**Kick-off memo: low automated guided vehicle for stacked totes**

Parts warehouses and small assembly plants still push totes between picking and packing by hand. We will build them a low, driverless, battery-powered vehicle that carries two stacked totes on its deck. Plan for 200 a year.

**Load.** 100 kg, totes included. Each tote is 540 x 400 x 230 mm on a foot 509 x 369 mm and 7 mm deep. People load by hand, so the tote must stand no more than 370 mm above the floor.

**Room.** The parking bay allows 820 mm of length and 750 mm of width over everything that sticks out. The vehicle must turn end for end in a 1 m aisle. Empty, it may weigh 75 kg.

**Duty.** At least 0.8 m/s laden, slopes of 2 degrees, and an eight-hour shift on one charge at an average draw of 90 W. Floors are indoors and dry, but not flat: expect 4 mm steps at joints and local dips of 6 mm. It must keep its grip over the dips, laden or empty.

**People.** They walk in the same aisles. From full speed on a dry, level floor it must stop within 0.5 m of noticing someone ahead. Anyone standing at either end must be able to stop it by hand. Operators lean on controls, so the display and the hand stops must take a 200 N push.

**Upkeep.** One technician must be able to change the battery in 15 minutes without lifting the vehicle. One person must be able to push a dead vehicle out of the aisle.

**Making it.** We are a sheet-metal and welding shop with a small assembly crew. At this volume we won't cut hardened moulds, and two fitters build each vehicle, so nothing may need a special press or long hand fitting.

**Design reasoning**

**What the floor and the aisle ask for**

I budget 60 kg for the empty vehicle. Adding up the pieces brings me nearer 64 kg, so I use 64 for the loads and 164 kg laden. A 2 degree slope takes 56 N, rolling about 32 N and a start at 0.5 m/s2 another 82 N: 170 N in all.

The 1 m aisle settles the steering. With a fixed axle 100 mm from one end and a steered wheel at the other, the far end swings out about 640 mm to one side and the near corners about 280 to the other, so a half turn takes about 920 mm and leaves about 40 a side. I put two driven wheels near mid-length, 420 mm apart, and steer by their speed difference. The farthest point, a bumper corner, then runs 418 mm from the centre, which leaves about 80 a side.

**Keeping grip on a bad floor**

Two drive wheels and four casters fixed to a stiff frame won't all touch a floor with 6 mm dips. Sprung drive wheels are the usual cure. But to stop at 1.5 m/s2, the laden vehicle needs 164 x 1.5 N less the rolling drag, or 214 N of grip. At a friction of 0.6 that is 178 N on each wheel, even at the bottom of a dip, so the springs take more than 356 of the empty vehicle's 630 N off the casters. That leaves each of the four under 70 N to hold the body level, and every spring has to be set.

So each drive wheel shares a rocker with a front caster. The pivot lies 130 mm ahead of the axle. Going forward, the caster touches the floor 74 mm ahead of the pivot, so the wheel takes 74/204, or 36%, of what the pivot carries. Grip grows with the payload and there is nothing to adjust. I estimate 106 N on each drive wheel empty and 219 N laden; the laden pair grips with 263 N.

With two fixed tail casters the body would still stand on four points. A single tail caster gives three, but it needs a 146 mm opening on the centre line, where the battery has to come out; only about 80 mm is left behind the pack. Instead both tail casters hang on a beam that straddles the battery and swings 3 degrees each way on a 20 mm pin. The frame now rests on two rocker pivots and one pin.

**Pivots, beam and drive**

Both rockers run on one 42CrMo4 shaft, 25 mm in diameter with 20 mm journals, so the wheels stay parallel. Taking 528 N at each pivot, doubled for bumps, 101 mm outside the cheek: 107 N m, or about 70 MPa. The rocker arms are 8 mm S235 plate, with the boss and caster seat welded on.

The beam is 10 mm S355. I size it for a 5 mm step at twice the static load: 556 N up and 321 N back on each caster. At the leg's 26 x 10 mm foot that is 52 N m fore and aft and 33 N m sideways, about 150 MPa against a yield of 355. But the foot is welded to the caster's seat and flexes at every floor joint. That weld's fatigue life isn't shown: it has to be worked out before release, and the foot widened if it falls short.

Each wheel needs 170 N x 0.075 m / 2 = 6.4 N m. A 200 W servo motor gives 0.64 N m at 3000 rpm; through a 25:1 hub gearbox that is 14 N m after losses, with 40 peak against the gearbox's 45. The wheel turns at 120 rpm, which on 150 mm is 0.94 m/s. The hub's own bearings are rated 2500 N. The motor's brake holds 1.3 x 25 = 32 N m at the wheel. The tyre is rubber, moulded onto an aluminium ring that comes off with eight screws.

**Frame and skin for 200 a year**

The frame is laser-cut S235 plate and 25 x 2.5 mm square tube, welded in a jig. Welding moves things, so the shaft and pin bores are reamed in line afterwards and most threads are tapped then too. Bent steel brackets carry the covers.

Sheet steel won't take the double curve of the shell without dies, and injection moulding needs the hard tools we don't cut. I use vacuum-formed ABS with a 3 mm wall. The sides lean in toward the top and the screen recess has 6 to 20 degrees of draft, so each piece leaves its tool. Shoulder screws seat on the brackets and rubber washers sit behind the skin, so a fitter can't crush it.

The deck is 6 mm aluminium under a 2 mm rubber mat. Low bars round the tote's foot keep the load from sliding: one before it, one behind it and two on each side, between the deck screws. The side bars lie over the frame's rails, so their screws are 4 mm shorter and end inside the deck.

**Seeing people and stopping**

A safety laser scanner looks out 134 mm above the floor over 210 degrees, through a gap round both front corners. Below it a foam switch bumper stands 36 mm proud of the skirt. The bumper is meant for contact at docking speed; from full speed the scanner makes the stop. Docking is now limited to 0.2 m/s, from which the vehicle runs on 0.2² / 3 + 0.2 x 0.117 s, or 37 mm: more than the bumper stands proud. The limit must drop to 0.1 m/s, as at the tail. The controlled stop is 1.5 m/s2, so 0.942² / 3 = 0.30 m, plus about 0.11 m for the response.

There is a stop button at each end. A safety controller watches both encoders and alone can let the brakes off in normal running. For a dead vehicle, a key position and a held button free the brakes while the pack has some charge; letting go applies them. When the pack is flat, a 24 V, 2 Ah hand battery, kept with the key, plugs into the charge socket and feeds the same circuit. It comes in ahead of the stop buttons, so they still apply the brakes, and a diode bars it from the flat pack.

**Power, leads and service**

The pack is 25.6 V, 30 Ah, low on the centre line. It slides out at the tail on nylon glides, with 6.5 mm of room under the cross tube. The screen panel comes off first: four screws, one keyed plug and the screen's network lead. Then the retainer's two screws and the battery plug are in reach.

Leads are 10 mm2 from the pack to the first fuses and 6 mm2 to each servo drive. Motor leads rise beside the rocker's pivot, where it moves least. Both end panels have service loops.

The computer, drives, fuses and controllers sit on one aluminium tray, built and tested on the bench and then lowered onto four rubber mounts. The order is: frame, shaft, tail beam and its casters, rockers with drives, front casters, wheels, battery box, scanner and bumper, tray, battery, covers, deck. Six screws lift the deck for service.

**Check against the brief**

- Load and totes: 100 kg carried, static strength met by calculation with the load near the centre (beam 150 MPa of 355, tempered shaft 70 of at least 650); the limits are given below. Fatigue of the beam's weld is open. The tote stands at 330 mm of 370: met.
- Bay: 736 mm long of 820, met. The body is 560 mm wide, but the hinged antenna on the right flank brings it to about 650 of 750: met, though the antenna is the first thing to get knocked. It must move behind the ABS skin, which lets radio through; its range there is to be tested.
- Turning: 837 mm circle in a 1 m aisle, met.
- Mass: 60 to 64 kg of 75, met on estimate; weigh the first one.
- Speed 0.94 m/s and the 2 degree slope: met by calculation.
- Shift: missed. The pack holds 768 Wh, or 8.5 h at 90 W, but the vehicle goes to charge at 15%, after 7.3 h, and shuts down at 7%, after 7.9 h. It needs a short charge during the shift. For eight hours the pack must give 33.1 Ah (720 Wh / 0.85 / 25.6 V) even when worn to 80%, so 42 Ah new, with denser cells in the same case, as the motors and the screen leave no room for a longer one. Whether such cells fit is to be checked.
- Dips of 6 mm: met. They turn a rocker by about 2 degrees of its 3 of droop, and the beam by 1.1 of 3, or about 2 with dips at opposite corners. So the drive wheels stay loaded, and the stop takes 214 N of their 263 N of grip laden, and 83 of 127 empty. A dip right behind a 4 mm step asks 2.8 degrees of the rocker, so its arm is trimmed to droop 3; at 2.5 it would land on the buffer. That is to be tested.
- Steps of 4 mm: missed from rest against the edge, where the front casters need about 310 N and the grip is 263. It must arrive rolling, and that is to be tested. The pivots must move toward the axle to load the drive wheels more; how far is to be worked out, as the body then nods sooner.
- Stop in 0.5 m: 0.41 m by calculation, to be tested. Downhill or on a slippery floor the wheels can slide and it takes longer, so the scanner's field reaches 1 m.
- Hand stops at both ends: met. The 200 N push: to be tested; a rubber pad backs the skin beside the tail stop button and two stays back the screen.
- Battery change in 15 minutes and pushing by hand: to be tested. With a dead pack the brakes stay on until the hand battery is plugged in; its 48 Wh free them for 3 hours at 16 W, and that push is to be tested too.
- Tooling: met. The covers need no hardened moulds, and at 400 tyres a year their two-part mould needn't be hardened either.
- Labour: to be tested. The bushes and clinch nuts need an ordinary bench press, and levelling the scanner takes some hand work.

Three points have a price: only the rockers hold the body against roll. I estimate that a front caster unloads with 100 kg placed 176 mm off centre, or with 31 kg on a tail corner of the empty deck; the body then leans up to 3 degrees onto a buffer. About 47 kg on the front edge of the empty deck tips it onto its buffers. So the bars beside the tote's foot keep the tote within 1.5 mm of the centre line, and a test with 50 kg, one full tote, on each edge and corner must show that nothing slides or overturns. The tail has only three ultrasonic sensors, so the safety controller holds reversing, and the corners in a turn on the spot, to 0.1 m/s; a half turn then takes 13 s. A stop on contact is missed there: it takes a switch bumper, 36 mm proud as at the nose, so that the bay and the turning circle still hold, below the sensors, and removable ahead of the battery. How to hold it outside the screen panel and round both rear corners is to be worked out. From 0.1 m/s the vehicle runs on about 15 mm, which leaves the foam room; from 0.3 it would be 65 (30 braking, 35 response), too far.

The model that follows doesn't have the larger pack, the moved pivots, the tail bumper, the covered antenna or the slower docking yet. All five hold up its release, as does the fatigue check of the beam's weld, and without the tail bumper and the slower docking it may not even be tried among people.

design.py (build123d, millimetres) builds the pieces and their assembly, and ends with product, the parts list, where each made piece names the folder of its shop programs. Its other words: bodies: what moves as one, the first standing still; joins: how the copies of a body hold; joints: a tree, each at 0 in the pose drawn; stops: copies that meet at the end of a range; couples: gears, screws, belts and cables; rolls: how it runs on the floor; cables: drawn only; order: each copy with the way it comes from, and how far; show: about six seconds of the product at work; along: threaded on before the wire is fixed; carries: the load of its use; yearly: how many are made in a year; spec: the ratings, loads, sizes and flows of such a product; drives: what moves each axis; tools: tool points with their payload; tolerances: datums, sizes and fits that matter, by piece. Part 1 of 3:

FILE: design.py
"""Tote-carrying AGV for 100 kg: two rockers, each with a drive wheel and a caster, two tail casters on a swinging beam, a welded frame and formed covers."""
import math
from functools import cache

from build123d import *


# ---- Shell. An inset is measured in from the plan at the skirt.
HALF_W, HALF_L = 280, 350
END_R, CORNER_R = 750, 125
SKIRT_Z, SHELL_TOP, WALL, PAINT_T = 30, 305, 3, 0.04  # wall and paint film
FLANK_R, FLANK_Z = 1800, -50  # the arc that the sides lean in on, and the height of its centre
CREASE_Z, PANEL_Z, TUCK = 64, 27, 5  # the screen panel tucks in below its crease
SEAM_LOW, SEAM_HIGH, SEAM_GAP = 205, 189, 1.5
RIM_Z, TOP_Z, RIM_LEDGE = 306, 330, 68  # the ledge under the deck passes the frame by 3
RIM_INSETS, RIM_RADII = (33.5, 40, 51, 53), (8, 3.5, -1)
DECK_T, MAT_T, DECK_INSET = 6, 2, 55  # thicknesses
DECK_Z = TOP_Z - MAT_T - DECK_T
RIM_SCREW_INSET, RIM_SCREW_X, RIM_SCREW_Y = 62, 110, 190
DECK_SCREW_Y, DECK_SINK = (-195, 0, 195), 13.5  # ISO 10642 M6

# ---- Screen panel and its fittings
SCREEN_Z, SCREEN_W, SCREEN_H, BEZEL_T = 203, 246, 164, 8
GASKET_T, GASKET_FITTED = 2, 1.4
GLASS_W, GLASS_H = 210, 124
SCREEN_BODY = (228, 146, 28)
WINDOW_W, WINDOW_H, WINDOW_R = 229, 147, 7
CLAMP_Z, CLAMP_OUT = 50, 7
RECESS_Y, RECESS_X, RECESS_Z, RECESS_R = -299, (-144, 128), (115, 290), 8
RECESS_DRAFT = (20, 8, 6, 8)  # left, right, below, above
BUTTON_X, ESTOP_Z, START_Z, HALT_Z = 152, 265, 231, 200
ESTOP_STROKE, BUTTON_STROKE = 4, 2
SONAR_PITCH, SONAR_Z = 114, 90
HOLE_22, HOLE_16, ANTENNA_HOLE = 22.3, 16.2, 6.5  # IEC 60947-5-1 panel holes; RP-SMA bulkhead
LOW_SCREW_X, LOW_SCREW_Z, HIGH_SCREW_X, HIGH_SCREW_Z = 162, 81, 177, 200
ANTENNA_Y, ANTENNA_Z = 110, 282
LOW_FLANK_Y, HIGH_FLANK_Y, HIGH_FLANK_Z = (-165, 195), 175, 265
SHOULDER_D, SHOULDER_HEAD = 6, (10, 2)  # a cover screw's shoulder seats on the bracket, so that it can't crush the ABS
COVER_HOLE, RIM_HOLE = 7.5, 5  # room round the screws for the frame's tolerance and the growth of ABS
CUSHION, COVER_GAP = (16, 6), 5  # the rubber washer behind a cover, free and squeezed
BRACKET_W, BRACKET_T = 16, 4
SKIRT_REACH, FOOT_REACH, TAIL_REACH, NOSE_REACH = 57, 35, (56, 85), (180, 107)  # from a cover's screw to the ends of its bracket's feet
LUG, LUG_X, LUG_TOP = (24, 26, 5), 159, 290
PANEL_PAD, PANEL_PAD_RISE = (30, 16, 4), 60  # backs the panel beside the stop button
STAY_X, STAY_Z, STAY_FOOT, STAY_GAP = 112, 283, (10, 3), 2.7  # stays behind the upper corners of the recess
ESTOP_L, BUTTON_L, SONAR_L, SOCKET_L, PLUG_L = 40, 30, 22, 32, 12  # behind the panel's face
SCREEN_PLUGS = ((60, 22), (30, 42))  # supply and Ethernet

# ---- Nose. The scanner looks out over the bumper, through a gap that runs round both corners.
SCANNER_Y, SCANNER_Z, SCANNER_W = 284, 67, 80  # it scans 134 above the floor, over 210 degrees
SCANNER_SCREWS, SCANNER_DOWELS, DOWEL_HOLE, DOWEL_SLIP = 60, 56, 3.98, 4.1  # for ISO 2338 4 m6: a press fit, and room to tilt by a degree
MOUNT_PLATE, MOUNT_R, MOUNT_SCREWS = (170, 76, 10), 8, 46  # scanner bracket
SHIM = (5.3, 10, 1)  # peeled to between 0.5 and 1.5 under each of its screws, which levels the scan plane by up to a degree
GAP_Y, GAP_TOP, GAP_R = 210, 150, 8
LINER_T, LINER_H, LINER_INSET, LINER_NOTCH, ROOF_INSET = 2, 46, 16, 64, 18  # a floor with two wings, and a roof, shut the gap off from the inside
WING_AT, WING_SWEEP, WING_L, WING_FLANGE, WING_SCREWS = (37, 270), 15, 228, 22, (40, 200)  # from the scanner's head, just behind its fan
SPACER_AT, SPACER_L, SPACER_FLATS, SPACER_THREAD, KEY_WAY = ((100, 305), (243, 232)), 90, 7, 6, 9  # the liner stands on four M4 spacers
NOSE_Z, NOSE_SCREWS, NOSE_PITCH = 235, 70, 60  # a second stop button, then charge socket, key and brake release
BUMPER_INSET, BUMPER_RAIL_H, BUMPER_RAIL_T, BUMPER_WAY = 19, 55, 3, (12, 41)  # the way for its lead: size and height
BUMPER_BOW, BUMPER_FLAT, BUMPER_END = 14, 4, 85  # the rail's bow and corners end at the first and last, in degrees, with a straight of the second's length between them
BUMPER_H, BUMPER_T, BUMPER_BACK, BUMPER_TRIM = 87, 55, 3, 3
BUMPER_SCREW_Z, BUMPER_SCREW_BOW, BUMPER_SCREW_CORNER = 74, 8, 55  # the last two in degrees

# ---- Frame
BASE_Z, BASE_T, BASE_INSET = 25, 4, 11
BASE_TOP = BASE_Z + BASE_T
TUBE, TUBE_WALL, TUBE_R, VENT_D = 25, 2.5, 3, 4
RIVET_NUT_D, RIVET_NUT_L, RIVET_NUT_HEAD = 9, 15, 10  # M6 with a small countersunk head
RAIL_X, RAIL_Y, POST_Y, BEARER_Z = 193, 212.5, 142, 175
RAIL_Z = DECK_Z - TUBE
NOTCH_X, NOTCH_L, NOTCH_R = 155, 168, 8  # open to the side, so that a rocker slides off its shaft
CASTER_X, CASTER_Y, CASTER_H, CASTER_D, TRAIL = 160, 230, 100, 75, 26
CASTER_HOLES, CASTER_ROOM = (75, 45), 146
POCKET_W, POCKET_Y, POCKET_Z, POCKET_T = 160, (40, 65), 127, 5  # its legs stand ahead of the caster's swivel, and of the tail beam
POCKET_TONGUE, POCKET_LIP = (40, 50), 27  # its roof reaches back over the caster, and carries post, buffer and cover brackets
POCKET_TOP = POCKET_Z + POCKET_T
CHEEK_X, CHEEK_T, CHEEK_Y, CHEEK_EYE = 75, 10, (104, 316), 102  # two plates carry pivot shaft, front bearer and scanner
CHEEK_RISE, CHEEK_FALL, CHEEK_SEAT, CHEEK_STOCK, CHEEK_TAP_L, CHEEK_DOWEL_L = 124, (160, 232), 240, 2, 10, 8
MOUNT_Z = SCANNER_Z - MOUNT_PLATE[2]
SEAT_Z, LINER_Z = MOUNT_Z - SHIM[2], BASE_TOP + SPACER_L

# ---- Rockers. Each shares its load between a drive wheel and a front caster, so that grip grows with the payload.
# The pivot lies so far forward that the drive wheels slide, at 1.6 to 2.4 m/s2, before a laden body can nod over it, at 3 to 4.
# Along the axle, 0 is the arm's outer face.
TRACK, WHEEL_D, WHEEL_W, TYRE_T, TYRE_R = 420, 150, 50, 12, 5
AXLE_Z = WHEEL_D / 2
ARM_X, ARM_T, PIVOT_Y, BUMP, DROOP = 174, 8, 130, 4.5, 3  # the last two in degrees
ARM_HUB_R, ARM_EYE_R, ARM_TAIL, ARM_BELLY, ARM_CHIN, ARM_RIB = 53, 26, 118, 50, 32, (34, 5)
CASTER_SEAT, LEAD_IN = (100, 72), 0.5
RATIO, PILOT_D, PILOT_L, GEAR_PCD, GEAR_SCREWS = 25, 80, 14, 91, 6
HUB_FLANGE_D, HUB_FLANGE_T, DRUM_D, WHEEL_PCD, WHEEL_SCREWS = 112, 10, 84, 100, 8
WHEEL_IN = TRACK / 2 - WHEEL_W / 2 - ARM_X
RING_D, RING_SEAT = WHEEL_D - 2 * TYRE_T, 36
MOTOR_W, MOTOR_PILOT, MOTOR_PCD, MOTOR_SHAFT, MOTOR_FLANGE = 60, 50, 70, 14, 8  # 60 frame servo flange
STATOR_L, BRAKE_L, ENCODER_L, MOTOR_PLUG_Z = 75, 35, 22, 37
BOSS_X, BOSS_D, BOSS_SHOULDER, BOSS_L, BOSS_PLAY = ARM_X - ARM_T / 2, 32, 36, 60, 0.2
BUSH_D, BUSH_L, BUSH_FLANGE, BUSH_PRESS = 24, 20, (30, 2), 0.05
SHAFT_D, SHAFT_PLAY, SHAFT_FLAT, SHAFT_RELIEF, SHAFT_TAP = 25, 0.06, (8, 1), (1.5, 0.4), 22
JOURNAL_D, JOURNAL_PLAY, END_PLAY = 20, 0.08, 0.3  # the bushes close in by up to 0.04 as they are pressed
JOURNAL_L = BOSS_L + 2 * BUSH_FLANGE[1] + END_PLAY
SHAFT_END = BOSS_X + JOURNAL_L / 2
END_WASHER = (10.5, 30, 2.5)  # ISO 7093 M10
BUFFER_X, BUFFER_Y, BUFFER_D, BUFFER_L = 168, -100, 20, 30  # one above the arm's tail and one below
STOP_PLATE, STOP_AT, STOP_Z = (36, 66), (160, -118), BEARER_Z - ARM_T
GUARD_X, GUARD_W, GUARD_T, GUARD_L, GUARD_H, GUARD_BEVEL, GUARD_FOOT = 215, 66, 2, 176, 141, 50, 18  # a well over each drive wheel
GUARD_SCREWS = GUARD_L + GUARD_FOOT + 2

# ---- Tail beam. It straddles the battery, carries both tail casters and swings on one pin, so that the frame stands on three points.
PIN_Z, SWING, SWAY = 193, 3, 7  # degrees each way, and the room that the base plate gives the casters for it
BEAM_T, BEAM_Z, BEAM_EYE_R, BEAM_RADII = 10, (177, 215), 20, (12, 30)  # seats, hanger and lug are as thick as the beam
LEG_X, LEG_FOOT, LEG_KNEE = (88, 128), 26, 150
BEAM_SEAT_X, BEAM_SEAT_NOSE = 86, 26  # a seat reaches in under the beam's leg, and slants off to pass the battery box's ear
BEAM_BOSS_D, BEAM_BOSS_SHOULDER, BEAM_BOSS_L, BEAM_SPIGOT, BEAM_END_PLAY = 30, 32, 43, 11, 1
HANGER_W, HANGER_HEAD, HANGER_FLARE, REAM_RELIEF = 36, (120, 6), 28, 2  # the pin lies in a hanger under the cross rail and a lug on the bearer
PIN_DRAW, PIN_LOCK = (6, 12), 55  # an M6 thread draws the pin; its set screw looks down by so many degrees, at a caster's opening
BEAM_BUFFER_L = 8  # a buffer under each short post ends the swing
PIN_L = 2 * BEAM_T + BEAM_BOSS_L + 2 * BUSH_FLANGE[1] + BEAM_END_PLAY

# ---- Battery
BATTERY, BATTERY_Y, BATTERY_PLUG, BATTERY_PLUG_AT = (144, 226, 135), -153, (60, 36, 22), (-20, -243)
HANDLE, HANDLE_Z = (110, 32, 10), 30
BOX_T, BOX_H, BOX_STOP, BOX_SCREWS = 1.5, 100, 60, (90, 170)
GLIDE, GLIDE_X, GUIDE, GUIDE_FITTED = (15, 200, 3), 60, (15, 200, 5), 3.5  # the pack slides on nylon, between two strips of faced foam
PAD_W, PAD_T, PAD_LEGS, PAD_X = 40, 10, (21, 18), 45  # foam holds the pack down in the 6.5 under the bearer, which may lie 2 high or low
BOX_W = BATTERY[0] + 2 * (BOX_T + GUIDE_FITTED)
BATTERY_Z = BASE_TOP + BOX_T + GLIDE[2]
FOAM, FOAM_X, FOAM_FITTED = (40, 20, 5), 40, 3.5  # presses the pack against the box's end stop
RETAINER, RETAINER_Z, RETAINER_X = (194, 20, 4), 117, 87
RETAINER_Y = BATTERY_Y - BATTERY[1] / 2 - FOAM_FITTED
IMU, IMU_SCREWS = (36, 36, 18), 48

# ---- Electronics tray
TRAY_W, TRAY_L, TRAY_T, TRAY_LIP = 352, 390, 2, 16
ISOLATOR_X, ISOLATOR_D, ISOLATOR_H = 158, 20, 15
TRAY_Z = BEARER_Z + TUBE + ISOLATOR_H
TRAY_TOP = TRAY_Z + TRAY_T
GROMMET_Y, GROMMET_HOLE, GROMMET_BORE = -12, 30, 25
MOTOR_WAY, MOTOR_RISE, IMU_WAY = 146, 105, -50
GROMMET_X = (-MOTOR_WAY, MOTOR_WAY)
DIN_Y, DIN_L, DIN_END, DIN_H, MODULE_L, MODULE_STEP, CLAMP_W = -85, 342, 8, 7.5, 85, 44, 5.2  # EN 60715 rail 35 x 7.5, DIN 43880 modules
FUSE_W, DRIVE_WAYS, FUSE_WAYS = 8.2, 3, 8
ROW_GAP, ROW = 0.2, (17.5, DRIVE_WAYS * FUSE_W, 54, 54, 17.5, FUSE_WAYS * FUSE_W, 17.5, 35, 17.5)  # the modules' widths
ROW_X = -(sum(ROW) + (len(ROW) - 1) * ROW_GAP) / 2
PRECHARGE_X, DRIVE_FUSE_X, K2_X, K1_X, RELAY_X, FUSE_X, CUTOFF_X, DC12_X, DC5_X = (ROW_X + sum(ROW[:k]) + k * ROW_GAP + w / 2 for k, w in enumerate(ROW))
SAFETY_AT, SAFETY, SAFETY_RAIL = (58, 143), (67.5, 100, 85), 104  # safety controller, on a rail of its own, open to above when the deck is off
SAFETY_ROWS, SAFETY_POLES = ((44, MODULE_STEP), (32, 62)), 12  # two tiers of plug-in terminals at each end: from the middle, and height
BREAKER_AT, BREAKER, BREAKER_SCREWS = (-40, -171), (44, 30, 50), 58  # at the tail edge, behind the screen panel
BAR_AT, BAR, BAR_SCREWS, BAR_POLES, BAR_PITCH = (40, -176), (64, 24, 22), 76, 6, 10  # the 0 V bar has two rows of terminals
TAIL_SOCKET, NOSE_SOCKET, COUPLER, COUPLER_SCREWS = (114, -178), (140, 178), (34, 30, 28), 46  # each panel's leads end in one plug
SADDLE, SADDLE_RISE, SADDLE_Y, BUMPER_SADDLE_Y = (25, 19), 9, 50, 270
SERVO_X, SERVO_Y, SERVO, SERVO_SCREWS = 140, 68, (34, 88, 58), 46
COMPUTER_AT, COMPUTER, COMPUTER_SCREWS = (-50, 108), (108, 132, 48), (80, 146)
CLIENT_AT, CLIENT, CLIENT_SCREWS = (-122, -173), (66, 42, 24), 80
BOARD_AT, BOARD, BOARD_R, BOARD_SCREWS, BOARD_POST = (59, 38), (84, 100, 1.6), 3, (74, 90), 10
BOARD_Z = TRAY_Z + BOARD_POST
SOCKETS = {"J1": (-36, -32), "J2": (-36, -2), "J3": (-36, 13), "J4": (-36, 28), "J5": (12, 44), "J6": (36, -30), "J7": (36, -14), "J8": (36, 2), "J9": (36, 16), "J10": (36, 28), "J12": (-36, -18)}

# ---- Load
TOTE_W, TOTE_L, TOTE_H, TOTE_FOOT, TOTE_Y = 400, 540, 230, 7, -10
TOTE_RIB, TOTE_WALL, TOTE_BAND, RED_RIBS, BLUE_RIBS = 12, 2.5, 34, (54, 128, 172), (120, 172)
TOTE_INSET = TOTE_RIB + TOTE_WALL + 1  # of the foot
TOTE_STOP, TOTE_PLAY, TOTE_SCREWS, TOTE_SINK = (160, 15, 8), 1.5, 120, 9  # bars before, behind and beside the foot, under the tote's edge; ISO 10642 M4
BAG, BAG_AT, BAG_CORD = (284, 90, 376), (-22, -205), (132, 7, 20)
LEAFLET, LEAFLET_X = (262, 112), -6

CLEAR = {3: 3.4, 4: 4.5, 5: 5.5, 6: 6.6, 8: 9, 10: 11}
CLINCH_HOLE, STANDOFF_HOLE = 5.4, 4.2
ON = (Align.CENTER, Align.CENTER, Align.MIN)
UNDER = (Align.CENTER, Align.CENTER, Align.MAX)
SIDES = (-1, 1)
CORNERS = [(sx, sy) for sy in SIDES for sx in SIDES]
CORNER_X = HALF_W - CORNER_R
CORNER_Y = HALF_L - END_R + math.sqrt((END_R - CORNER_R) ** 2 - CORNER_X**2)


# ================================================================ Lines of the shell
def tan(degrees):
    return math.tan(math.radians(degrees))


def heading(degrees):
    """The way that lies so far round from +Y toward +X."""
    return Vector(math.sin(math.radians(degrees)), math.cos(math.radians(degrees)))


def inset(z, depth=0):
    """How far the skin, or a layer that deep under it, has leant in at height z."""
    return math.sqrt(FLANK_R**2 - (SKIRT_Z - FLANK_Z) ** 2) - math.sqrt((FLANK_R - depth) ** 2 - (z - FLANK_Z) ** 2)


def lean(z):
    return math.asin((z - FLANK_Z) / FLANK_R)


def seam(z):
    return SEAM_LOW + (SEAM_HIGH - SEAM_LOW) * (z - SKIRT_Z) / (SHELL_TOP - SKIRT_Z)


def plan(d):
    """The outline from above, d inside the skirt: straight flanks, round corners, bowed ends."""
    w, l, bow, r = HALF_W - d, HALF_L - d, END_R - d, CORNER_R - d
    x = CORNER_X * bow / (bow - r)
    y = l - bow + math.sqrt(bow**2 - x**2)
    with BuildLine(mode=Mode.PRIVATE) as line:
        for s in (1, -1):
            Line((s * w, -s * CORNER_Y), (s * w, s * CORNER_Y))
            RadiusArc((s * w, s * CORNER_Y), (s * x, s * y), -r)
            ThreePointArc((s * x, s * y), (0, s * l), (-s * x, s * y))
            RadiusArc((-s * x, s * y), (-s * w, s * CORNER_Y), -r)
    return Wire(line.edges())


BOW_CENTRE = Vector(0, HALF_L - END_R)
BUMPER_CENTRE = BOW_CENTRE + heading(BUMPER_BOW) * (END_R - CORNER_R) + heading(BUMPER_BOW + 90) * BUMPER_FLAT


def bumper_band(d0, d1):
    """The strip round the nose from d0 to d1 inside the skirt: the bow, then a short straight and a corner on each side."""
    with BuildSketch(mode=Mode.PRIVATE) as band:
        with BuildLine():
            ends = []
            for d in (d0, d1):
                knee = BOW_CENTRE + heading(BUMPER_BOW) * (END_R - d)
                start, end = (BUMPER_CENTRE + heading(a) * (CORNER_R - d) for a in (BUMPER_BOW, BUMPER_END))
                ThreePointArc((-knee.X, knee.Y), (0, HALF_L - d), knee)
                side = [Line(knee, start), RadiusArc(start, end, CORNER_R - d)]
                mirror(side, Plane.YZ)
                ends.append(end)
            mirror(Line(*ends), Plane.YZ)
        make_face()
    return band.sketch


def end_y(x, d):
    return HALF_L - END_R + math.sqrt((END_R - d) ** 2 - x**2)


def end_spot(x, z, end):
    """A place on an end panel's skin, with X level and pointing out."""
    y = end_y(x, inset(z))
    return Plane((x, end * y, z), x_dir=(x, end * (y - HALF_L + END_R), 0), z_dir=(0, 0, 1)).location


def flank_spot(y, z, side):
    return Plane((side * (HALF_W - inset(z)), y, z), x_dir=(side, 0, 0), z_dir=(0, 0, 1)).location


def rail_spot(centre, r, degrees, side):
    """A screw's place on the bumper rail, so far round one of the skirt's arcs, with Z pointing out."""
    p = centre + heading(degrees) * (r - BUMPER_INSET)
    return Plane((side * p.X, p.Y, BUMPER_SCREW_Z), z_dir=heading(side * degrees)).location


def square_to(spot):
    """The same place with Z square to the leaning skin."""
    return spot * Rot(0, 90 - math.degrees(lean(spot.position.Z)), 0)


def beside(points, d):
    """The corners of a line that runs d to the left of these."""
    p = [Vector(*q) for q in points]
    left = [Vector(0, 0, 1).cross(b - a).normalized() for a, b in zip(p, p[1:])]
    return [q + (a + b) * (d / (1 + a.dot(b))) for q, a, b in zip(p, [left[0], *left], [*left, left[-1]])]


def rounded(points, radii):
    """Lines through the points, with an arc at each corner."""
    p, edges = [Vector(*q) for q in points], []
    start = p[0]
    for a, b, c, r in zip(p, p[1:], p[2:], radii):
        u, v = (b - a).normalized(), (c - b).normalized()
        run = abs(r) * tan(u.get_angle(v) / 2)
        edges += [Edge.make_line(start, b - u * run), Edge.make_tangent_arc(b - u * run, u, b + v * run)]
        start = b + v * run
    return [*edges, Edge.make_line(start, p[-1])]


def folded(points, t):
    """The section of a bent sheet: one face runs through the points, the other t to their left. Inside radius t."""
    p, q = [Vector(*c) for c in points], beside(points, t)
    left = [(b - a).cross(c - b).Z > 0 for a, b, c in zip(p, p[1:], p[2:])]
    faces = rounded(p, [2 * t if k else t for k in left]) + rounded(q, [t if k else 2 * t for k in left])
    return Face(Wire([*faces, Edge.make_line(p[0], q[0]), Edge.make_line(p[-1], q[-1])]))


def ring_body(profile):
    """A solid whose side is the profile (x, z), carried round the plan."""
    core = HALF_W - 100
    low, high = profile[0] @ 0, profile[-1] @ 1
    with BuildPart(mode=Mode.PRIVATE) as part:
        with BuildSketch(Plane.XZ.offset(CORNER_Y)):
            with BuildLine():
                add(profile)
                Polyline(high, (core, high.Y), (core, low.Y), low)
            make_face()
        sweep(path=plan(0))
        extrude(Face(plan(95)).moved(Pos(0, 0, low.Y)), high.Y - low.Y, dir=(0, 0, 1))
    return part.part


@cache
def hull(depth, z0, z1, creased=False):
    """The body inside the skin (depth 0), or inside the covers (depth WALL)."""
    knee = CREASE_Z if creased else z0
    profile = [Edge.make_three_point_arc(*[(HALF_W - inset(z, depth), z) for z in (knee, (knee + z1) / 2, z1)])]
    if creased:
        profile.insert(0, Edge.make_line((HALF_W - inset(knee, depth) - (knee - z0) * tan(TUCK), z0), profile[0] @ 0))
    return ring_body(profile)


def rim_line(depth, z0=RIM_Z):
    a, b, c, d = (HALF_W - i for i in RIM_INSETS)
    foot = a + (a - b) * (RIM_Z - z0) / (TOP_Z - RIM_Z)
    corners = [(foot, z0), (b, TOP_Z), (c, TOP_Z), (d, DECK_Z), (HALF_W - 85, DECK_Z)]
    return rounded(beside(corners, depth), [r - depth for r in RIM_RADII])


def recess(grow):
    """The hollow for the screen, or that hollow with the wall round it."""
    with BuildPart(mode=Mode.PRIVATE) as part:
        for depth in (-grow, 70):
            left, right, below, above = (depth * tan(a) + grow / math.cos(math.radians(a)) for a in RECESS_DRAFT)
            x0, x1, z0, z1 = RECESS_X[0] - left, RECESS_X[1] + right, RECESS_Z[0] - below, RECESS_Z[1] + above
            with BuildSketch(Plane.XZ.offset(depth - RECESS_Y)):
                with Locations(((x0 + x1) / 2, (z0 + z1) / 2)):
                    RectangleRounded(x1 - x0, z1 - z0, RECESS_R + above)
        loft()
        fillet(part.faces().sort_by(Axis.Y)[-1].edges(), 1.5 + grow)
    return part.part


@cache
def screen_end(depth, z0, z1):
    """The screen end of the hull with its recess."""
    with BuildPart(mode=Mode.PRIVATE) as part:
        add(hull(depth, z0, z1, True))
        with Locations((0, -HALF_L, 0)):
            Box(2 * SEAM_LOW + 30 + 2 * depth, 190 + 2 * depth, 800, mode=Mode.INTERSECT)
        add(recess(depth), mode=Mode.SUBTRACT)
        front = max((f for f in part.faces() if f.inner_wires()), key=lambda f: f.area)
        fillet(front.inner_wires()[0].edges(), WALL + 2 - depth)
    return part.part


def between_seams(gap):
    """The room between the two seams, widened by gap on each side."""
    with BuildPart(mode=Mode.PRIVATE) as part:
        with BuildSketch(Plane.XZ):
            Polygon(*[(s * (seam(z) + gap), z) for s, z in ((-1, 0), (1, 0), (1, 400), (-1, 400))], align=None)
        extrude(amount=400, both=True)
    return part.part


# ================================================================ Where things sit
def pattern(w, l, at=(0, 0)):
    return [(at[0] + sx * w / 2, at[1] + sy * l / 2) for sx, sy in CORNERS]


def at(points, z):
    return [Pos(x, y, z) for x, y in points]


def circle_of(d, count, start=0):
    return [(d / 2 * math.cos(a), d / 2 * math.sin(a)) for a in (math.radians(start + 360 * k / count) for k in range(count))]


SKIRT_SPOTS = [end_spot(s * LOW_SCREW_X, LOW_SCREW_Z, -1) for s in SIDES]
TAIL_SPOTS = [end_spot(s * HIGH_SCREW_X, HIGH_SCREW_Z, -1) for s in SIDES]
NOSE_SPOTS = [end_spot(s * HIGH_SCREW_X, NOSE_Z, 1) for s in SIDES]
FOOT_SPOTS = [flank_spot(y, LOW_SCREW_Z, s) for y in LOW_FLANK_Y for s in SIDES]
FLANK_SPOTS = [flank_spot(sy * HIGH_FLANK_Y, HIGH_FLANK_Z, sx) for sx, sy in CORNERS]
NOSE_SEATS = [Pos(0, 0, -FLANK_R) * Rot(0, s * math.degrees(NOSE_SCREWS / 2 / FLANK_R), 0) * Pos(0, 0, FLANK_R) for s in SIDES]  # along the skin, from a nose spot
COVER_SCREWS = [square_to(s) for s in SKIRT_SPOTS + TAIL_SPOTS + FOOT_SPOTS + FLANK_SPOTS] + [square_to(s) * p for s in NOSE_SPOTS for p in NOSE_SEATS]
FLANK_REACH = HALF_W - inset(HIGH_FLANK_Z) - RAIL_X + 8
STAY_REACH = -RECESS_Y - WALL - STAY_GAP - RAIL_Y
STAY_XY = [(s * STAY_X, -RAIL_Y) for s in SIDES]
CHEEK_TAPS = [SCANNER_Y + s * MOUNT_SCREWS / 2 for s in SIDES]
MOUNT_XY = [(s * CHEEK_X, y) for y in CHEEK_TAPS for s in SIDES]
BUMPER_SCREWS = [rail_spot(*spot, s) for s in SIDES for spot in ((BOW_CENTRE, END_R, BUMPER_SCREW_BOW), (BUMPER_CENTRE, CORNER_R, BUMPER_SCREW_CORNER))]
BUMPER_LEAD_AT = Plane((0, HALF_L - BUMPER_INSET, BUMPER_WAY[1]), z_dir=(0, 1, 0)).location
ESTOP_AT, START_AT, HALT_AT = (square_to(end_spot(BUTTON_X, z, -1)) for z in (ESTOP_Z, START_Z, HALT_Z))
SONARS_AT = [square_to(end_spot(k * SONAR_PITCH, SONAR_Z, -1)) for k in (-1, 0, 1)]
NOSE_STOP_AT, CHARGE_AT, KEY_AT, RELEASE_AT = NOSE_FITTINGS = [square_to(end_spot(x, NOSE_Z, 1)) for x in (-BUTTON_X, -NOSE_PITCH, 0, NOSE_PITCH)]
ANTENNA_AT = square_to(flank_spot(ANTENNA_Y, ANTENNA_Z, 1))
SCREEN_AT = Plane.XZ.offset(-RECESS_Y).location * Pos(0, SCREEN_Z, 0)
CLAMPS_AT = [SCREEN_AT * Pos(x, y, -WALL) * Rot(0, 0, 180 * (x < 0)) for x, y in pattern(SCREEN_BODY[0], 2 * CLAMP_Z)]
RIM_XY = pattern(2 * (HALF_W - RIM_SCREW_INSET), 2 * RIM_SCREW_Y) + pattern(2 * RIM_SCREW_X, 2 * end_y(RIM_SCREW_X, RIM_SCREW_INSET))
DECK_XY = [(s * RAIL_X, y) for s in SIDES for y in DECK_SCREW_Y]
TOTE_STOP_XY = [(0, TOTE_Y + s * (TOTE_L / 2 - TOTE_INSET + TOTE_PLAY + TOTE_STOP[1] / 2)) for s in SIDES]
TOTE_SCREW_XY = [(s * TOTE_SCREWS / 2, y) for x, y in TOTE_STOP_XY for s in SIDES]
TOTE_SIDE_XY = pattern(TOTE_W - 2 * TOTE_INSET + 2 * TOTE_PLAY + TOTE_STOP[1], DECK_SCREW_Y[2])  # midway between the deck screws
SIDE_SCREW_XY = [(x, y + s * TOTE_SCREWS / 2) for x, y in TOTE_SIDE_XY for s in SIDES]
BUFFER_XY = [(s * BUFFER_X, BUFFER_Y) for s in SIDES]
POCKET_HOLE = (0, CASTER_Y - RAIL_Y)
BOX_XY = pattern(*BOX_SCREWS, (0, BATTERY_Y))
RETAINER_AT = Plane.XZ.offset(-RETAINER_Y).location * Pos(0, RETAINER_Z, 0)  # Z toward the tail
RETAINER_XY = [(s * RETAINER_X, 0) for s in SIDES]
IMU_XY = [(0, s * IMU_SCREWS / 2) for s in SIDES]
GUARD_XY = pattern(2 * GUARD_X, GUARD_SCREWS)
SPACER_XY = [(s * x, y) for x, y in SPACER_AT for s in SIDES]
WING = Pos(*WING_AT) * Rot(0, 0, -WING_SWEEP)  # X along the right wing's front face, Y toward the gap
WING_XY = [(s * p.X, p.Y) for p in ((WING * Pos(x, -(WING_FLANGE + 2 * LINER_T) / 2)).position for x in WING_SCREWS) for s in SIDES]
ISOLATOR_XY = pattern(2 * ISOLATOR_X, 2 * POST_Y)
DIN_XY = [(x + s * (length / 2 - DIN_END), y) for (x, y), length in (((0, DIN_Y), DIN_L), (SAFETY_AT, SAFETY_RAIL)) for s in SIDES]
EARS = [((-SERVO_X, SERVO_Y), SERVO_SCREWS), ((SERVO_X, SERVO_Y), SERVO_SCREWS), (CLIENT_AT, CLIENT_SCREWS), (BREAKER_AT, BREAKER_SCREWS), (BAR_AT, BAR_SCREWS), (TAIL_SOCKET, COUPLER_SCREWS), (NOSE_SOCKET, COUPLER_SCREWS)]
DEVICE_XY = [(x + s * pitch / 2, y) for (x, y), pitch in EARS for s in SIDES] + pattern(*COMPUTER_SCREWS, COMPUTER_AT)
BOARD_XY = pattern(*BOARD_SCREWS, BOARD_AT)
AXLES = [Plane((s * ARM_X, 0, AXLE_Z), x_dir=(0, s, 0), z_dir=(s, 0, 0)).location for s in SIDES]  # Z outboard, Y up
PIVOTS = [Plane((s * BOSS_X, PIVOT_Y, AXLE_Z), x_dir=(0, s, 0), z_dir=(s, 0, 0)).location for s in SIDES]
CASTERS = [Pos(sx * CASTER_X, sy * CASTER_Y, 0) for sx, sy in CORNERS]
PIN_AT = Plane.XZ.offset(POST_Y + TUBE / 2).location * Pos(0, PIN_Z)  # on the bearer's face, Z toward the tail
BEAM_PIVOT, PIN_FLAT = PIN_AT * Pos(0, 0, PIN_L / 2), Rot(0, 0, -PIN_LOCK)
FLIP = Rot(180, 0, 0)
SET_SCREW_AT = Pos(0, MOTOR_SHAFT / 2 + 6, 5) * Rot(-90, 0, 0)  # on the motor's key


def bore(places, d, depth=30):
    """Holes through a part, each along the Z of its place."""
    with Locations(*places):
        Cylinder(d / 2, depth, mode=Mode.SUBTRACT)


def turned(profile):
    """Revolves a profile of (radius, z) about Z."""
    with BuildPart(mode=Mode.PRIVATE) as part:
        with BuildSketch(Plane.XZ):
            Polygon(*profile, align=None)
        revolve(axis=Axis.Z)
    return part.part


# ================================================================ Covers
def side_cover(side):
    """Both covers lie on the +X side; the left one is turned half round to go on, so its nose end is toward -Y."""
    with BuildPart() as part:
        add(hull(0, SKIRT_Z, SHELL_TOP))
        add(hull(WALL, 0, TOP_Z), mode=Mode.SUBTRACT)
        split(bisect_by=Plane.YZ.offset(CORNER_X))
        add(between_seams(SEAM_GAP / 2), mode=Mode.SUBTRACT)
        with BuildSketch(Plane.YZ):  # open for the scanner and the bumper
            with Locations((side * HALF_L, 0)):
                RectangleRounded(2 * (HALF_L - GAP_Y), 2 * GAP_TOP, GAP_R)
        extrude(amount=HALF_W + 1, mode=Mode.SUBTRACT)
        bore(flank_screws(side), COVER_HOLE, 10)
        if side > 0:
            bore([ANTENNA_AT], ANTENNA_HOLE)
    return part.part


def flank_screws(side):
    return [Rot(0, 0, 180 * (side < 0)) * p for p in COVER_SCREWS if side * p.position.X > SEAM_LOW]


def panel_screws(end):
    return [p for p in COVER_SCREWS if abs(p.position.X) < SEAM_LOW and p.position.Y * end > 0]


def make_right_cover():
    return side_cover(1)


def make_left_cover():
    return side_cover(-1)


def make_screen_panel():
    with BuildPart() as part:
        add(screen_end(0, PANEL_Z, TOP_Z))
        add(screen_end(WALL, 10, TOP_Z + 10), mode=Mode.SUBTRACT)
        split(bisect_by=Plane.XY.offset(SHELL_TOP), keep=Keep.BOTTOM)
        add(between_seams(-SEAM_GAP / 2), mode=Mode.INTERSECT)
        with BuildSketch(Plane(SCREEN_AT)):
            RectangleRounded(WINDOW_W, WINDOW_H, WINDOW_R)
        extrude(amount=2 * WALL, both=True, mode=Mode.SUBTRACT)
        bore([ESTOP_AT, *SONARS_AT], HOLE_22, 10)
        bore([START_AT, HALT_AT], HOLE_16, 10)
        bore(panel_screws(-1), COVER_HOLE, 10)
    return part.part


def make_scanner_panel():
    with BuildPart() as part:
        add(hull(0, GAP_TOP, SHELL_TOP))
        add(hull(WALL, 0, TOP_Z), mode=Mode.SUBTRACT)
        split(bisect_by=Plane.XZ.offset(-CASTER_Y), keep=Keep.BOTTOM)
        add(between_seams(-SEAM_GAP / 2), mode=Mode.INTERSECT)
        bore(NOSE_FITTINGS, HOLE_22, 10)
        bore(panel_screws(1), COVER_HOLE, 10)
    return part.part


def before_wings(d, back):
    """The plan d inside the skirt, from the nose to a line that lies so far behind the wings' faces."""
    a, b = ((WING * Pos(x, -back)).position for x in (0, HALF_W))
    with BuildSketch(mode=Mode.PRIVATE) as sketch:
        add(Face(plan(d)))
        Polygon((a.X, a.Y), (-a.X, a.Y), (-b.X, b.Y), (-b.X, -HALF_L), (b.X, -HALF_L), (b.X, b.Y), align=None, mode=Mode.SUBTRACT)
    return sketch.sketch


def make_gap_liner():  # it slides in from the nose, and the scanner's head fills the notch between its wings
    t, h = LINER_T, LINER_H
    with BuildPart() as part:
        with BuildSketch(Plane(WING * Plane.YZ.location)):
            add(folded([(-WING_FLANGE, h - t), (-t, h - t), (-t, 0), (4 * t, 0)], t))
        extrude(amount=WING_L)
        mirror(about=Plane.YZ)
        with BuildSketch():
            add(before_wings(LINER_INSET, -2 * t))
            with Locations((0, SCANNER_Y - LINER_NOTCH / 2)):
                SlotCenterToCenter(LINER_NOTCH, LINER_NOTCH, rotation=90, mode=Mode.SUBTRACT)
        extrude(amount=t, dir=(0, 0, 1))
        bore(SPACER_XY, CLEAR[4])
        bore(at(WING_XY, h), CLINCH_HOLE)
    return part.part


def make_gap_roof():
    with BuildPart() as part:
        extrude(before_wings(ROOF_INSET, WING_FLANGE), LINER_T, dir=(0, 0, 1))
        bore(WING_XY, CLEAR[4])
        bore(SPACER_XY, KEY_WAY)
    return part.part


def make_rim():
    outer, inner = rim_line(0, RIM_Z - 5), rim_line(WALL, RIM_Z - 5)
    with BuildPart() as part:
        with BuildSketch(Plane.XZ.offset(CORNER_Y)):
            with BuildLine():
                add(outer + inner)
                Line(outer[0] @ 0, inner[0] @ 0)
                Line(outer[-1] @ 1, inner[-1] @ 1)
            make_face()
            with Locations((HALF_W - RIM_LEDGE, RIM_Z)):
                Rectangle(RIM_LEDGE, TOP_Z, align=Align.MIN, mode=Mode.INTERSECT)
        sweep(path=plan(0))
        bore([(x, y, DECK_Z) for x, y in RIM_XY], RIM_HOLE, 10)
    return part.part


def make_deck():
    with BuildPart() as part:
        extrude(Face(plan(DECK_INSET)), DECK_T, dir=(0, 0, 1))
        with Locations(*[(x, y, DECK_T) for x, y in DECK_XY]):
            CounterSinkHole(CLEAR[6] / 2, DECK_SINK / 2, counter_sink_angle=90)
        bore(RIM_XY, CLEAR[4])
        bore(TOTE_SCREW_XY + SIDE_SCREW_XY, 4)
    return part.part


def make_deck_mat():
    with BuildPart() as part:
        extrude(Face(plan(DECK_INSET)), MAT_T, dir=(0, 0, 1))
        bore(DECK_XY, 15)
        bore(RIM_XY, 10)
        with Locations(*TOTE_STOP_XY):
            Box(TOTE_STOP[0] + 2, TOTE_STOP[1] + 2, MAT_T, align=ON, mode=Mode.SUBTRACT)
        with Locations(*TOTE_SIDE_XY):
            Box(TOTE_STOP[1] + 2, TOTE_STOP[0] + 2, MAT_T, align=ON, mode=Mode.SUBTRACT)
    return part.part


def make_tote_stop():
    with BuildPart() as part:
        Box(*TOTE_STOP, align=ON)
        with Locations(*[(s * TOTE_SCREWS / 2, 0, TOTE_STOP[2]) for s in SIDES]):
            CounterSinkHole(CLEAR[4] / 2, TOTE_SINK / 2, counter_sink_angle=90)
    return part.part


def make_screen_gasket():  # closed-cell EPDM, self-adhesive
    with BuildPart() as part:
        with BuildSketch():
            RectangleRounded(SCREEN_W - 1, SCREEN_H - 1, 4)
            RectangleRounded(WINDOW_W, WINDOW_H, WINDOW_R, mode=Mode.SUBTRACT)
        extrude(amount=GASKET_T)
    return part.part


# ================================================================ Frame, MIG welded in a jig, and tapped and reamed afterwards
BRACKETS = {  # the height of the spot, the screws' seats from there, and the feet: (height of the underside, reach)
    "skirt bracket": (LOW_SCREW_Z, [Pos()], [(POCKET_Z - POCKET_LIP - BRACKET_T, SKIRT_REACH)]),
    "tail bracket": (HIGH_SCREW_Z, [Pos()], [*zip((POCKET_TOP, LUG_TOP), TAIL_REACH)]),
    "foot bracket": (LOW_SCREW_Z, [Pos()], [(BASE_TOP, FOOT_REACH)]),
    "flank bracket": (HIGH_FLANK_Z, [Pos()], [(RAIL_Z - BRACKET_T, FLANK_REACH)]),
    "nose bracket": (NOSE_Z, NOSE_SEATS, [*zip((BEARER_Z - BRACKET_T, RAIL_Z - BRACKET_T), NOSE_REACH)]),
}


def bracket_screws(name):
    z, seats, feet = BRACKETS[name]
    return [Rot(0, 90 - math.degrees(lean(z)), 0) * p * Pos(0, 0, -WALL - COVER_GAP) for p in seats]


def cover_bracket(name):
    """A bent strip about its spot on the skin, with a leg that follows the skin. It hangs from a foot, or stands on one, or between two."""
    z, seats, feet = BRACKETS[name]
    hangs = feet[0][0] > z
    out, up = Vector(math.cos(lean(z)), math.sin(lean(z))), Vector(-math.sin(lean(z)), math.cos(lean(z)))
    seat = out * (seats[0].position.Z - WALL - COVER_GAP - BRACKET_T * hangs)

    def foot(level, reach):
        knee = seat + up * ((level - z - seat.Y) / up.Y)
        return [(-reach, knee.Y), (knee.X, knee.Y)]

    rest = foot(feet[1][0] + BRACKET_T, feet[1][1])[::-1] if feet[1:] else [tuple(seat + up * (-9 if hangs else 9))[:2]]
    with BuildPart() as part:
        with BuildSketch(Plane.XZ):
            add(folded(foot(*feet[0]) + rest, BRACKET_T))
        extrude(amount=BRACKET_W / 2, both=True)
        bore(bracket_screws(name), 4, 3 * BRACKET_T)
    return part.part


def make_skirt_bracket():
    return cover_bracket("skirt bracket")


def make_tail_bracket():
    return cover_bracket("tail bracket")


def make_foot_bracket():
    return cover_bracket("foot bracket")


def make_flank_bracket():
    return cover_bracket("flank bracket")


def make_nose_bracket():
    return cover_bracket("nose bracket")


def make_screen_stay():  # under the middle of the cross rail; X points to the panel
    knee, drop = STAY_REACH - BRACKET_T, RAIL_Z - BRACKET_T - STAY_Z + STAY_FOOT[0] / 2
    with BuildPart() as part:
        with BuildSketch(Plane.XZ):
            add(folded([(-8, 0), (knee, 0), (knee, -drop)], BRACKET_T))
        extrude(amount=BRACKET_W / 2, both=True)
    return part.part


def make_base_plate():
    with BuildPart() as part:
        with BuildSketch() as outline:
            add(Face(plan(BASE_INSET)))
            with Locations(*CASTERS[:2]):
                SlotCenterToCenter(2 * SWAY, CASTER_ROOM, mode=Mode.SUBTRACT)
            with Locations(*CASTERS[2:]):
                Circle(CASTER_ROOM / 2, mode=Mode.SUBTRACT)
            with Locations(*[(s * HALF_W, 0) for s in SIDES]):
                Rectangle(2 * (HALF_W - NOTCH_X), NOTCH_L, mode=Mode.SUBTRACT)
            fillet([v for v in outline.vertices() if abs(v.Y) < NOTCH_L / 2 + 1], NOTCH_R)
        extrude(amount=BASE_T, dir=(0, 0, 1))
        bore(BUFFER_XY, 6)
        bore(BOX_XY + IMU_XY + GUARD_XY + SPACER_XY, 4)
    return part.part


def make_caster_pocket():
    x, drop, (tail, nose), (width, reach) = POCKET_W / 2 - POCKET_T, BASE_TOP - POCKET_Z, POCKET_Y, POCKET_TONGUE
    with BuildPart() as part:
        with BuildSketch(Plane.XZ.offset(-nose)):
            add(folded([(-x, drop), (-x, 0), (x, 0), (x, drop)], POCKET_T))
        extrude(amount=nose - tail)
        with BuildSketch(Plane.YZ):
            add(folded([(-reach, -POCKET_LIP), (-reach, 0), (tail, 0)], POCKET_T))
        extrude(amount=width / 2, both=True)
        bore([POCKET_HOLE], 6)
    return part.part


def pin_bore():
    with Locations((0, 0, BEAM_T)):
        CounterSinkHole(JOURNAL_D / 2, JOURNAL_D / 2 + LEAD_IN, counter_sink_angle=90)


def make_beam_hanger():  # about the pin; its head spreads the load along the cross rail
    r, top, (head, tip) = HANGER_W / 2, RAIL_Z - PIN_Z, HANGER_HEAD
    half = [(r, 0), (r, top - HANGER_FLARE), (head / 2, top - tip), (head / 2, top)]
    with BuildPart() as part:
        with BuildSketch() as outline:
            Polygon(*half, *[(-x, y) for x, y in half[::-1]], align=None)
            fillet(outline.vertices().group_by(Axis.Y)[1], BEAM_T)
            Circle(r)
        extrude(amount=BEAM_T)
        pin_bore()
        bore([PIN_FLAT * Pos(r, 0, BEAM_T / 2) * Rot(0, 90, 0)], 5, HANGER_W)
    return part.part


def make_beam_lug():  # about the pin; the reamer runs out in a relief before the bearer's face
    with BuildPart() as part:
        with BuildSketch():
            RectangleRounded(HANGER_W, HANGER_W, TUBE_R)
        extrude(amount=BEAM_T)
        pin_bore()
        chamfer(part.faces().sort_by(Axis.Z)[0].inner_wires()[0].edges(), REAM_RELIEF)
    return part.part

def make_pivot_cheek():  # X toward the nose, Y up from the floor
    (tail, nose), top = CHEEK_Y, SEAT_Z + CHEEK_STOCK
    edge = lambda y, z: Pos(y, z, CHEEK_T / 2) * Rot(-90, 0, 0)
    with BuildPart() as part:
        with BuildSketch() as outline:
            Polygon((tail, BASE_TOP), (nose, BASE_TOP), (nose, top), (CHEEK_FALL[1], top), (CHEEK_FALL[0], BEARER_Z), (CHEEK_RISE, BEARER_Z), (tail, CHEEK_EYE), align=None)
            fillet([v for v in outline.vertices() if v.Y == CHEEK_EYE or v.X == CHEEK_FALL[1]], 6)
        extrude(amount=CHEEK_T)
        with Locations((CHEEK_SEAT, SEAT_Z)):
            Box(nose - CHEEK_SEAT, CHEEK_STOCK, CHEEK_T, align=Align.MIN, mode=Mode.SUBTRACT)  # the scanner bracket's seat
        with Locations((PIVOT_Y, AXLE_Z, CHEEK_T)):
            CounterSinkHole(SHAFT_D / 2, SHAFT_D / 2 + LEAD_IN, counter_sink_angle=90)
        bore([Pos(tail, AXLE_Z, CHEEK_T / 2) * Rot(0, 90, 0)], 5, 2 * (PIVOT_Y - tail))
        bore([edge(y, SEAT_Z) for y in CHEEK_TAPS], 5, 2 * CHEEK_TAP_L)
        with Locations(edge(SCANNER_Y, SEAT_Z)):
            add(turned([(0, 0), (DOWEL_HOLE / 2, 0), (DOWEL_HOLE / 2, -CHEEK_DOWEL_L), (0, -CHEEK_DOWEL_L - 1.1)]), mode=Mode.SUBTRACT)
    return part.part


def tube(length, holes):
    """Square tube along Y. holes: (y, d, 1 for the upper wall or -1 for the lower)."""
    with BuildPart() as part:
        with BuildSketch(Plane.XZ):
            RectangleRounded(TUBE, TUBE, TUBE_R)
            RectangleRounded(TUBE - 2 * TUBE_WALL, TUBE - 2 * TUBE_WALL, TUBE_R - TUBE_WALL, mode=Mode.SUBTRACT)
        extrude(amount=length / 2, both=True)
        for y, d, wall in holes:
            bore([(0, y, wall * TUBE / 2)], d, TUBE / 2)
            if d == RIVET_NUT_D:
                with Locations(Plane((0, y, wall * TUBE / 2), z_dir=(0, 0, wall))):
                    CounterSinkHole(d / 2, RIVET_NUT_HEAD / 2, TUBE_WALL, 90)
    return part.part


VENT = [(0, VENT_D, -1)]
TUBES = {
    "long post": (RAIL_Z - BASE_TOP, VENT),
    "short post": (RAIL_Z - POCKET_TOP, VENT),
    "front post": (RAIL_Z - BEARER_Z, []),
    "cross rail": (2 * RAIL_X - TUBE, VENT),
    "bearer": (2 * RAIL_X - TUBE, VENT + [(s * ISOLATOR_X, RIVET_NUT_D, 1) for s in SIDES]),
    "side rail": (2 * RAIL_Y + TUBE, [(y, RIVET_NUT_D, 1) for y in DECK_SCREW_Y]),
}


def make_long_post():
    return tube(*TUBES["long post"])


def make_short_post():
    return tube(*TUBES["short post"])


def make_front_post():
    return tube(*TUBES["front post"])


def make_cross_rail():
    return tube(*TUBES["cross rail"])


def make_bearer():
    return tube(*TUBES["bearer"])


def make_side_rail():
    return tube(*TUBES["side rail"])


BUFFER_HOLE = (BUFFER_X - STOP_AT[0], BUFFER_Y - STOP_AT[1])


def make_stop_plate():  # turned over for the other side
    with BuildPart() as part:
        with BuildSketch():
            RectangleRounded(*STOP_PLATE, 4)
        extrude(amount=ARM_T / 2, both=True)
        bore([BUFFER_HOLE], 6)
    return part.part


def make_post_lug():  # the post's face is y = 0
    with BuildPart() as part:
        with BuildSketch() as outline:
            Rectangle(*LUG[:2], align=(Align.CENTER, Align.MAX))
            fillet(outline.vertices().group_by(Axis.Y)[0], 5)
        extrude(amount=-LUG[2])
    return part.part


def make_bumper_rail():  # welded from behind, since the bumper's back lies on its face
    with BuildPart() as part:
        with BuildSketch(Plane.XY.offset(BASE_TOP)):
            add(bumper_band(BUMPER_INSET, BUMPER_INSET + BUMPER_RAIL_T))
        extrude(amount=BUMPER_RAIL_H)
        bore([BUMPER_LEAD_AT], BUMPER_WAY[0], 10)
        bore(BUMPER_SCREWS, 4, 10)
    return part.part


def make_scanner_bracket():  # about the scanner's axis; a hole and an open slot take the cheeks' dowels
    w, l, t = MOUNT_PLATE
    with BuildPart() as part:
        with BuildSketch():
            RectangleRounded(w, l, MOUNT_R)
            with Locations((w / 2, 0)):
                SlotCenterToCenter(w - 2 * CHEEK_X + 2, DOWEL_SLIP, mode=Mode.SUBTRACT)
        extrude(amount=t)
        bore([(-CHEEK_X, 0)], DOWEL_SLIP)
        bore([(x, y - SCANNER_Y) for x, y in MOUNT_XY] + pattern(SCANNER_SCREWS, SCANNER_SCREWS), CLEAR[5])
        bore([(s * SCANNER_DOWELS / 2, 0) for s in SIDES], DOWEL_HOLE)
    return part.part


# ================================================================ Rockers, tail beam and wheels
def tail_edge(z, degrees):
    """The edge of the arm's tail, up from the axle, that meets a buffer's face at height z when the wheel has risen by that angle."""
    return Vector(BUFFER_Y - BUFFER_D / 2 - PIVOT_Y, z - AXLE_Z).dot(heading(degrees))


def make_rocker_arm():  # X toward the nose, Y up, about the axle
    top, chin = tail_edge(STOP_Z - BUFFER_L, BUMP), tail_edge(BASE_TOP + BUFFER_L, -DROOP)
    neck, under, over = CASTER_Y - CASTER_SEAT[1] / 2, CASTER_H - AXLE_Z, CASTER_H + ARM_T - AXLE_Z
    tip = neck + ARM_RIB[0]
    with BuildPart() as part:
        with BuildSketch() as outline:
            Circle(ARM_HUB_R)
            with Locations((PIVOT_Y, 0)):
                Circle(ARM_EYE_R)
            Polygon((0, -ARM_BELLY), (PIVOT_Y, -ARM_EYE_R), (PIVOT_Y + ARM_EYE_R / 2, -ARM_EYE_R * 3**0.5 / 2), (neck, under), (neck, over), (tip, over), (tip, over + ARM_RIB[1]), (neck, ARM_HUB_R), (0, ARM_HUB_R), align=None)
            Polygon((0, top), (-ARM_TAIL, top), (-ARM_TAIL, chin), (ARM_CHIN - ARM_TAIL, chin), (0, -ARM_BELLY), align=None)
            with Locations((0, -ARM_BELLY)):
                Rectangle(2 * ARM_HUB_R, ARM_HUB_R, align=(Align.CENTER, Align.MAX), mode=Mode.SUBTRACT)
            fillet(outline.vertices().group_by(Axis.X)[0], 6)
        extrude(amount=ARM_T)
        bore([(0, 0)], PILOT_D)
        chamfer([e for e in part.edges(Select.LAST).filter_by(GeomType.CIRCLE) if e.radius == PILOT_D / 2], LEAD_IN)  # on both faces, since one arm serves both sides
        bore([(PIVOT_Y, 0)], BOSS_D + BOSS_PLAY)
        bore(circle_of(GEAR_PCD, GEAR_SCREWS), CLEAR[5])
    return part.part


def make_caster_seat():
    with BuildPart() as part:
        with BuildSketch():
            RectangleRounded(*CASTER_SEAT, 8)
        extrude(amount=ARM_T)
        bore(pattern(*CASTER_HOLES), 8)
    return part.part


def make_pivot_boss():  # its shoulder lies on the arm's inner face; reamed after welding
    r, s, b, h, t = BOSS_D / 2, BOSS_SHOULDER / 2, BUSH_D / 2, BOSS_L / 2, ARM_T / 2
    with BuildPart() as part:
        add(turned([(b, 0.5 - h), (b + 0.5, -h), (s - 1, -h), (s, 1 - h), (s, -t), (r, -t), (r, h - 1), (r - 1, h), (b + 0.5, h), (b, h - 0.5)]))
    return part.part


def make_pivot_bush():  # the flange stands on z = 0
    r, b, (d, t) = (BUSH_D + BUSH_PRESS) / 2, JOURNAL_D / 2, BUSH_FLANGE
    with BuildPart() as part:
        add(turned([(b, 0.5 - BUSH_L), (b + 0.5, -BUSH_L), (r - 0.5, -BUSH_L), (r, 0.5 - BUSH_L), (r, 0), (d / 2, 0), (d / 2, t), (b + 0.5, t), (b, t - 0.5)]))
    return part.part


def make_pivot_shaft():  # one shaft keeps both wheels in line; flats for the set screws face +Y
    r, j, shoulder, (relief, under) = (SHAFT_D - SHAFT_PLAY) / 2, (JOURNAL_D - JOURNAL_PLAY) / 2, SHAFT_END - JOURNAL_L, SHAFT_RELIEF
    half = [(r, shoulder - 0.5), (r - 0.5, shoulder), (j - under, shoulder), (j - under, shoulder + relief), (j, shoulder + relief), (j, SHAFT_END - 1), (j - 1, SHAFT_END), (5, SHAFT_END), (5, SHAFT_END - SHAFT_TAP), (0, SHAFT_END - SHAFT_TAP)]
    with BuildPart() as part:
        add(turned([(x, -z) for x, z in half[::-1]] + half))
        with Locations(*[(0, SHAFT_D / 2, s * CHEEK_X) for s in SIDES]):
            Box(SHAFT_D, 2 * SHAFT_FLAT[1], SHAFT_FLAT[0], mode=Mode.SUBTRACT)
    return part.part


def make_tail_beam():  # about the pin
    (inner, outer), (foot, knee, under, top) = LEG_X, (z - PIN_Z for z in (CASTER_H + BEAM_T, LEG_KNEE, *BEAM_Z))
    half = [(inner, under), (inner, foot), (inner + LEG_FOOT, foot), (outer, knee), (outer, top)]
    with BuildPart() as part:
        with BuildSketch() as outline:
            Polygon(*half, *[(-x, y) for x, y in half[::-1]], align=None)
            for y, r in zip((under, top), BEAM_RADII):
                fillet([v for v in outline.vertices() if v.Y == y], r)
            Circle(BEAM_EYE_R)
        extrude(amount=BEAM_T)
        bore([(0, 0)], BEAM_BOSS_D + BOSS_PLAY)
    return part.part


def make_beam_seat():  # about the caster's swivel, X outboard; turned over for the other side
    x, y, inner = CASTER_SEAT[0] / 2, CASTER_SEAT[1] / 2, BEAM_SEAT_X - CASTER_X
    with BuildPart() as part:
        with BuildSketch() as outline:
            Polygon((-x, -y), (x, -y), (x, y), (inner, y), (inner, y - BEAM_SEAT_NOSE), align=None)
            fillet(outline.vertices(), 4)
        extrude(amount=BEAM_T / 2, both=True)
        bore(pattern(*CASTER_HOLES), 8)
    return part.part


def make_beam_boss():  # its shoulder lies on the beam's front face; reamed after welding
    r, s, b, h = BEAM_BOSS_D / 2, BEAM_BOSS_SHOULDER / 2, BUSH_D / 2, BEAM_BOSS_L / 2
    with BuildPart() as part:
        add(turned([(b, -h), (s, -h), (s, h - BEAM_SPIGOT), (r, h - BEAM_SPIGOT), (r, h), (b, h)]))
        rims = part.edges().filter_by(GeomType.CIRCLE).group_by(Axis.Z)
        chamfer(rims[0] + rims[-1], LEAD_IN)
    return part.part


def make_beam_pin():  # it stops on the bearer at z = 0; the flat for the set screw faces +X
    with BuildPart() as part:
        Cylinder((JOURNAL_D - JOURNAL_PLAY) / 2, PIN_L, align=ON)
        chamfer(part.edges().filter_by(GeomType.CIRCLE), 1)
        with Locations((JOURNAL_D / 2, 0, PIN_L)):
            Box(2 * SHAFT_FLAT[1], JOURNAL_D, 2 * SHAFT_FLAT[0], mode=Mode.SUBTRACT)
        bore([(0, 0, PIN_L)], PIN_DRAW[0], 2 * PIN_DRAW[1])
    return part.part


def make_wheel_ring():
    r, b, c = RING_D / 2, DRUM_D / 2, HUB_FLANGE_D / 2 + 1
    with BuildPart() as part:
        add(turned([(c, 0), (r, 0), (r, WHEEL_W), (b, WHEEL_W), (b, HUB_FLANGE_T + 1), (b + 1, HUB_FLANGE_T), (c, HUB_FLANGE_T)]))
        with Locations(*[(x, y, WHEEL_W) for x, y in circle_of(WHEEL_PCD, WHEEL_SCREWS)]):
            CounterBoreHole(CLEAR[6] / 2, 11 / 2, WHEEL_W - RING_SEAT)
    return part.part


def make_tyre():
    with BuildPart() as part:
        with BuildSketch(Plane.XZ) as section:
            with Locations((RING_D / 2, 0)):
                Rectangle(TYRE_T, WHEEL_W, align=Align.MIN)
            fillet(section.vertices().group_by(Axis.X)[-1], TYRE_R)
        revolve(axis=Axis.Z)
    return part.part


def make_wheel_guard():
    y, knee, crown = GUARD_L / 2, GUARD_H - GUARD_BEVEL, GUARD_L / 2 - GUARD_BEVEL
    half = [(crown, GUARD_H), (y, knee), (y, GUARD_T), (y + GUARD_FOOT, GUARD_T)]
    with BuildPart() as part:
        with BuildSketch(Plane.YZ):
            add(folded(half[::-1] + [(-a, z) for a, z in half], GUARD_T))
        extrude(amount=GUARD_W / 2, both=True)
        bore([(0, s * GUARD_SCREWS / 2) for s in SIDES], CLEAR[4])
    return part.part
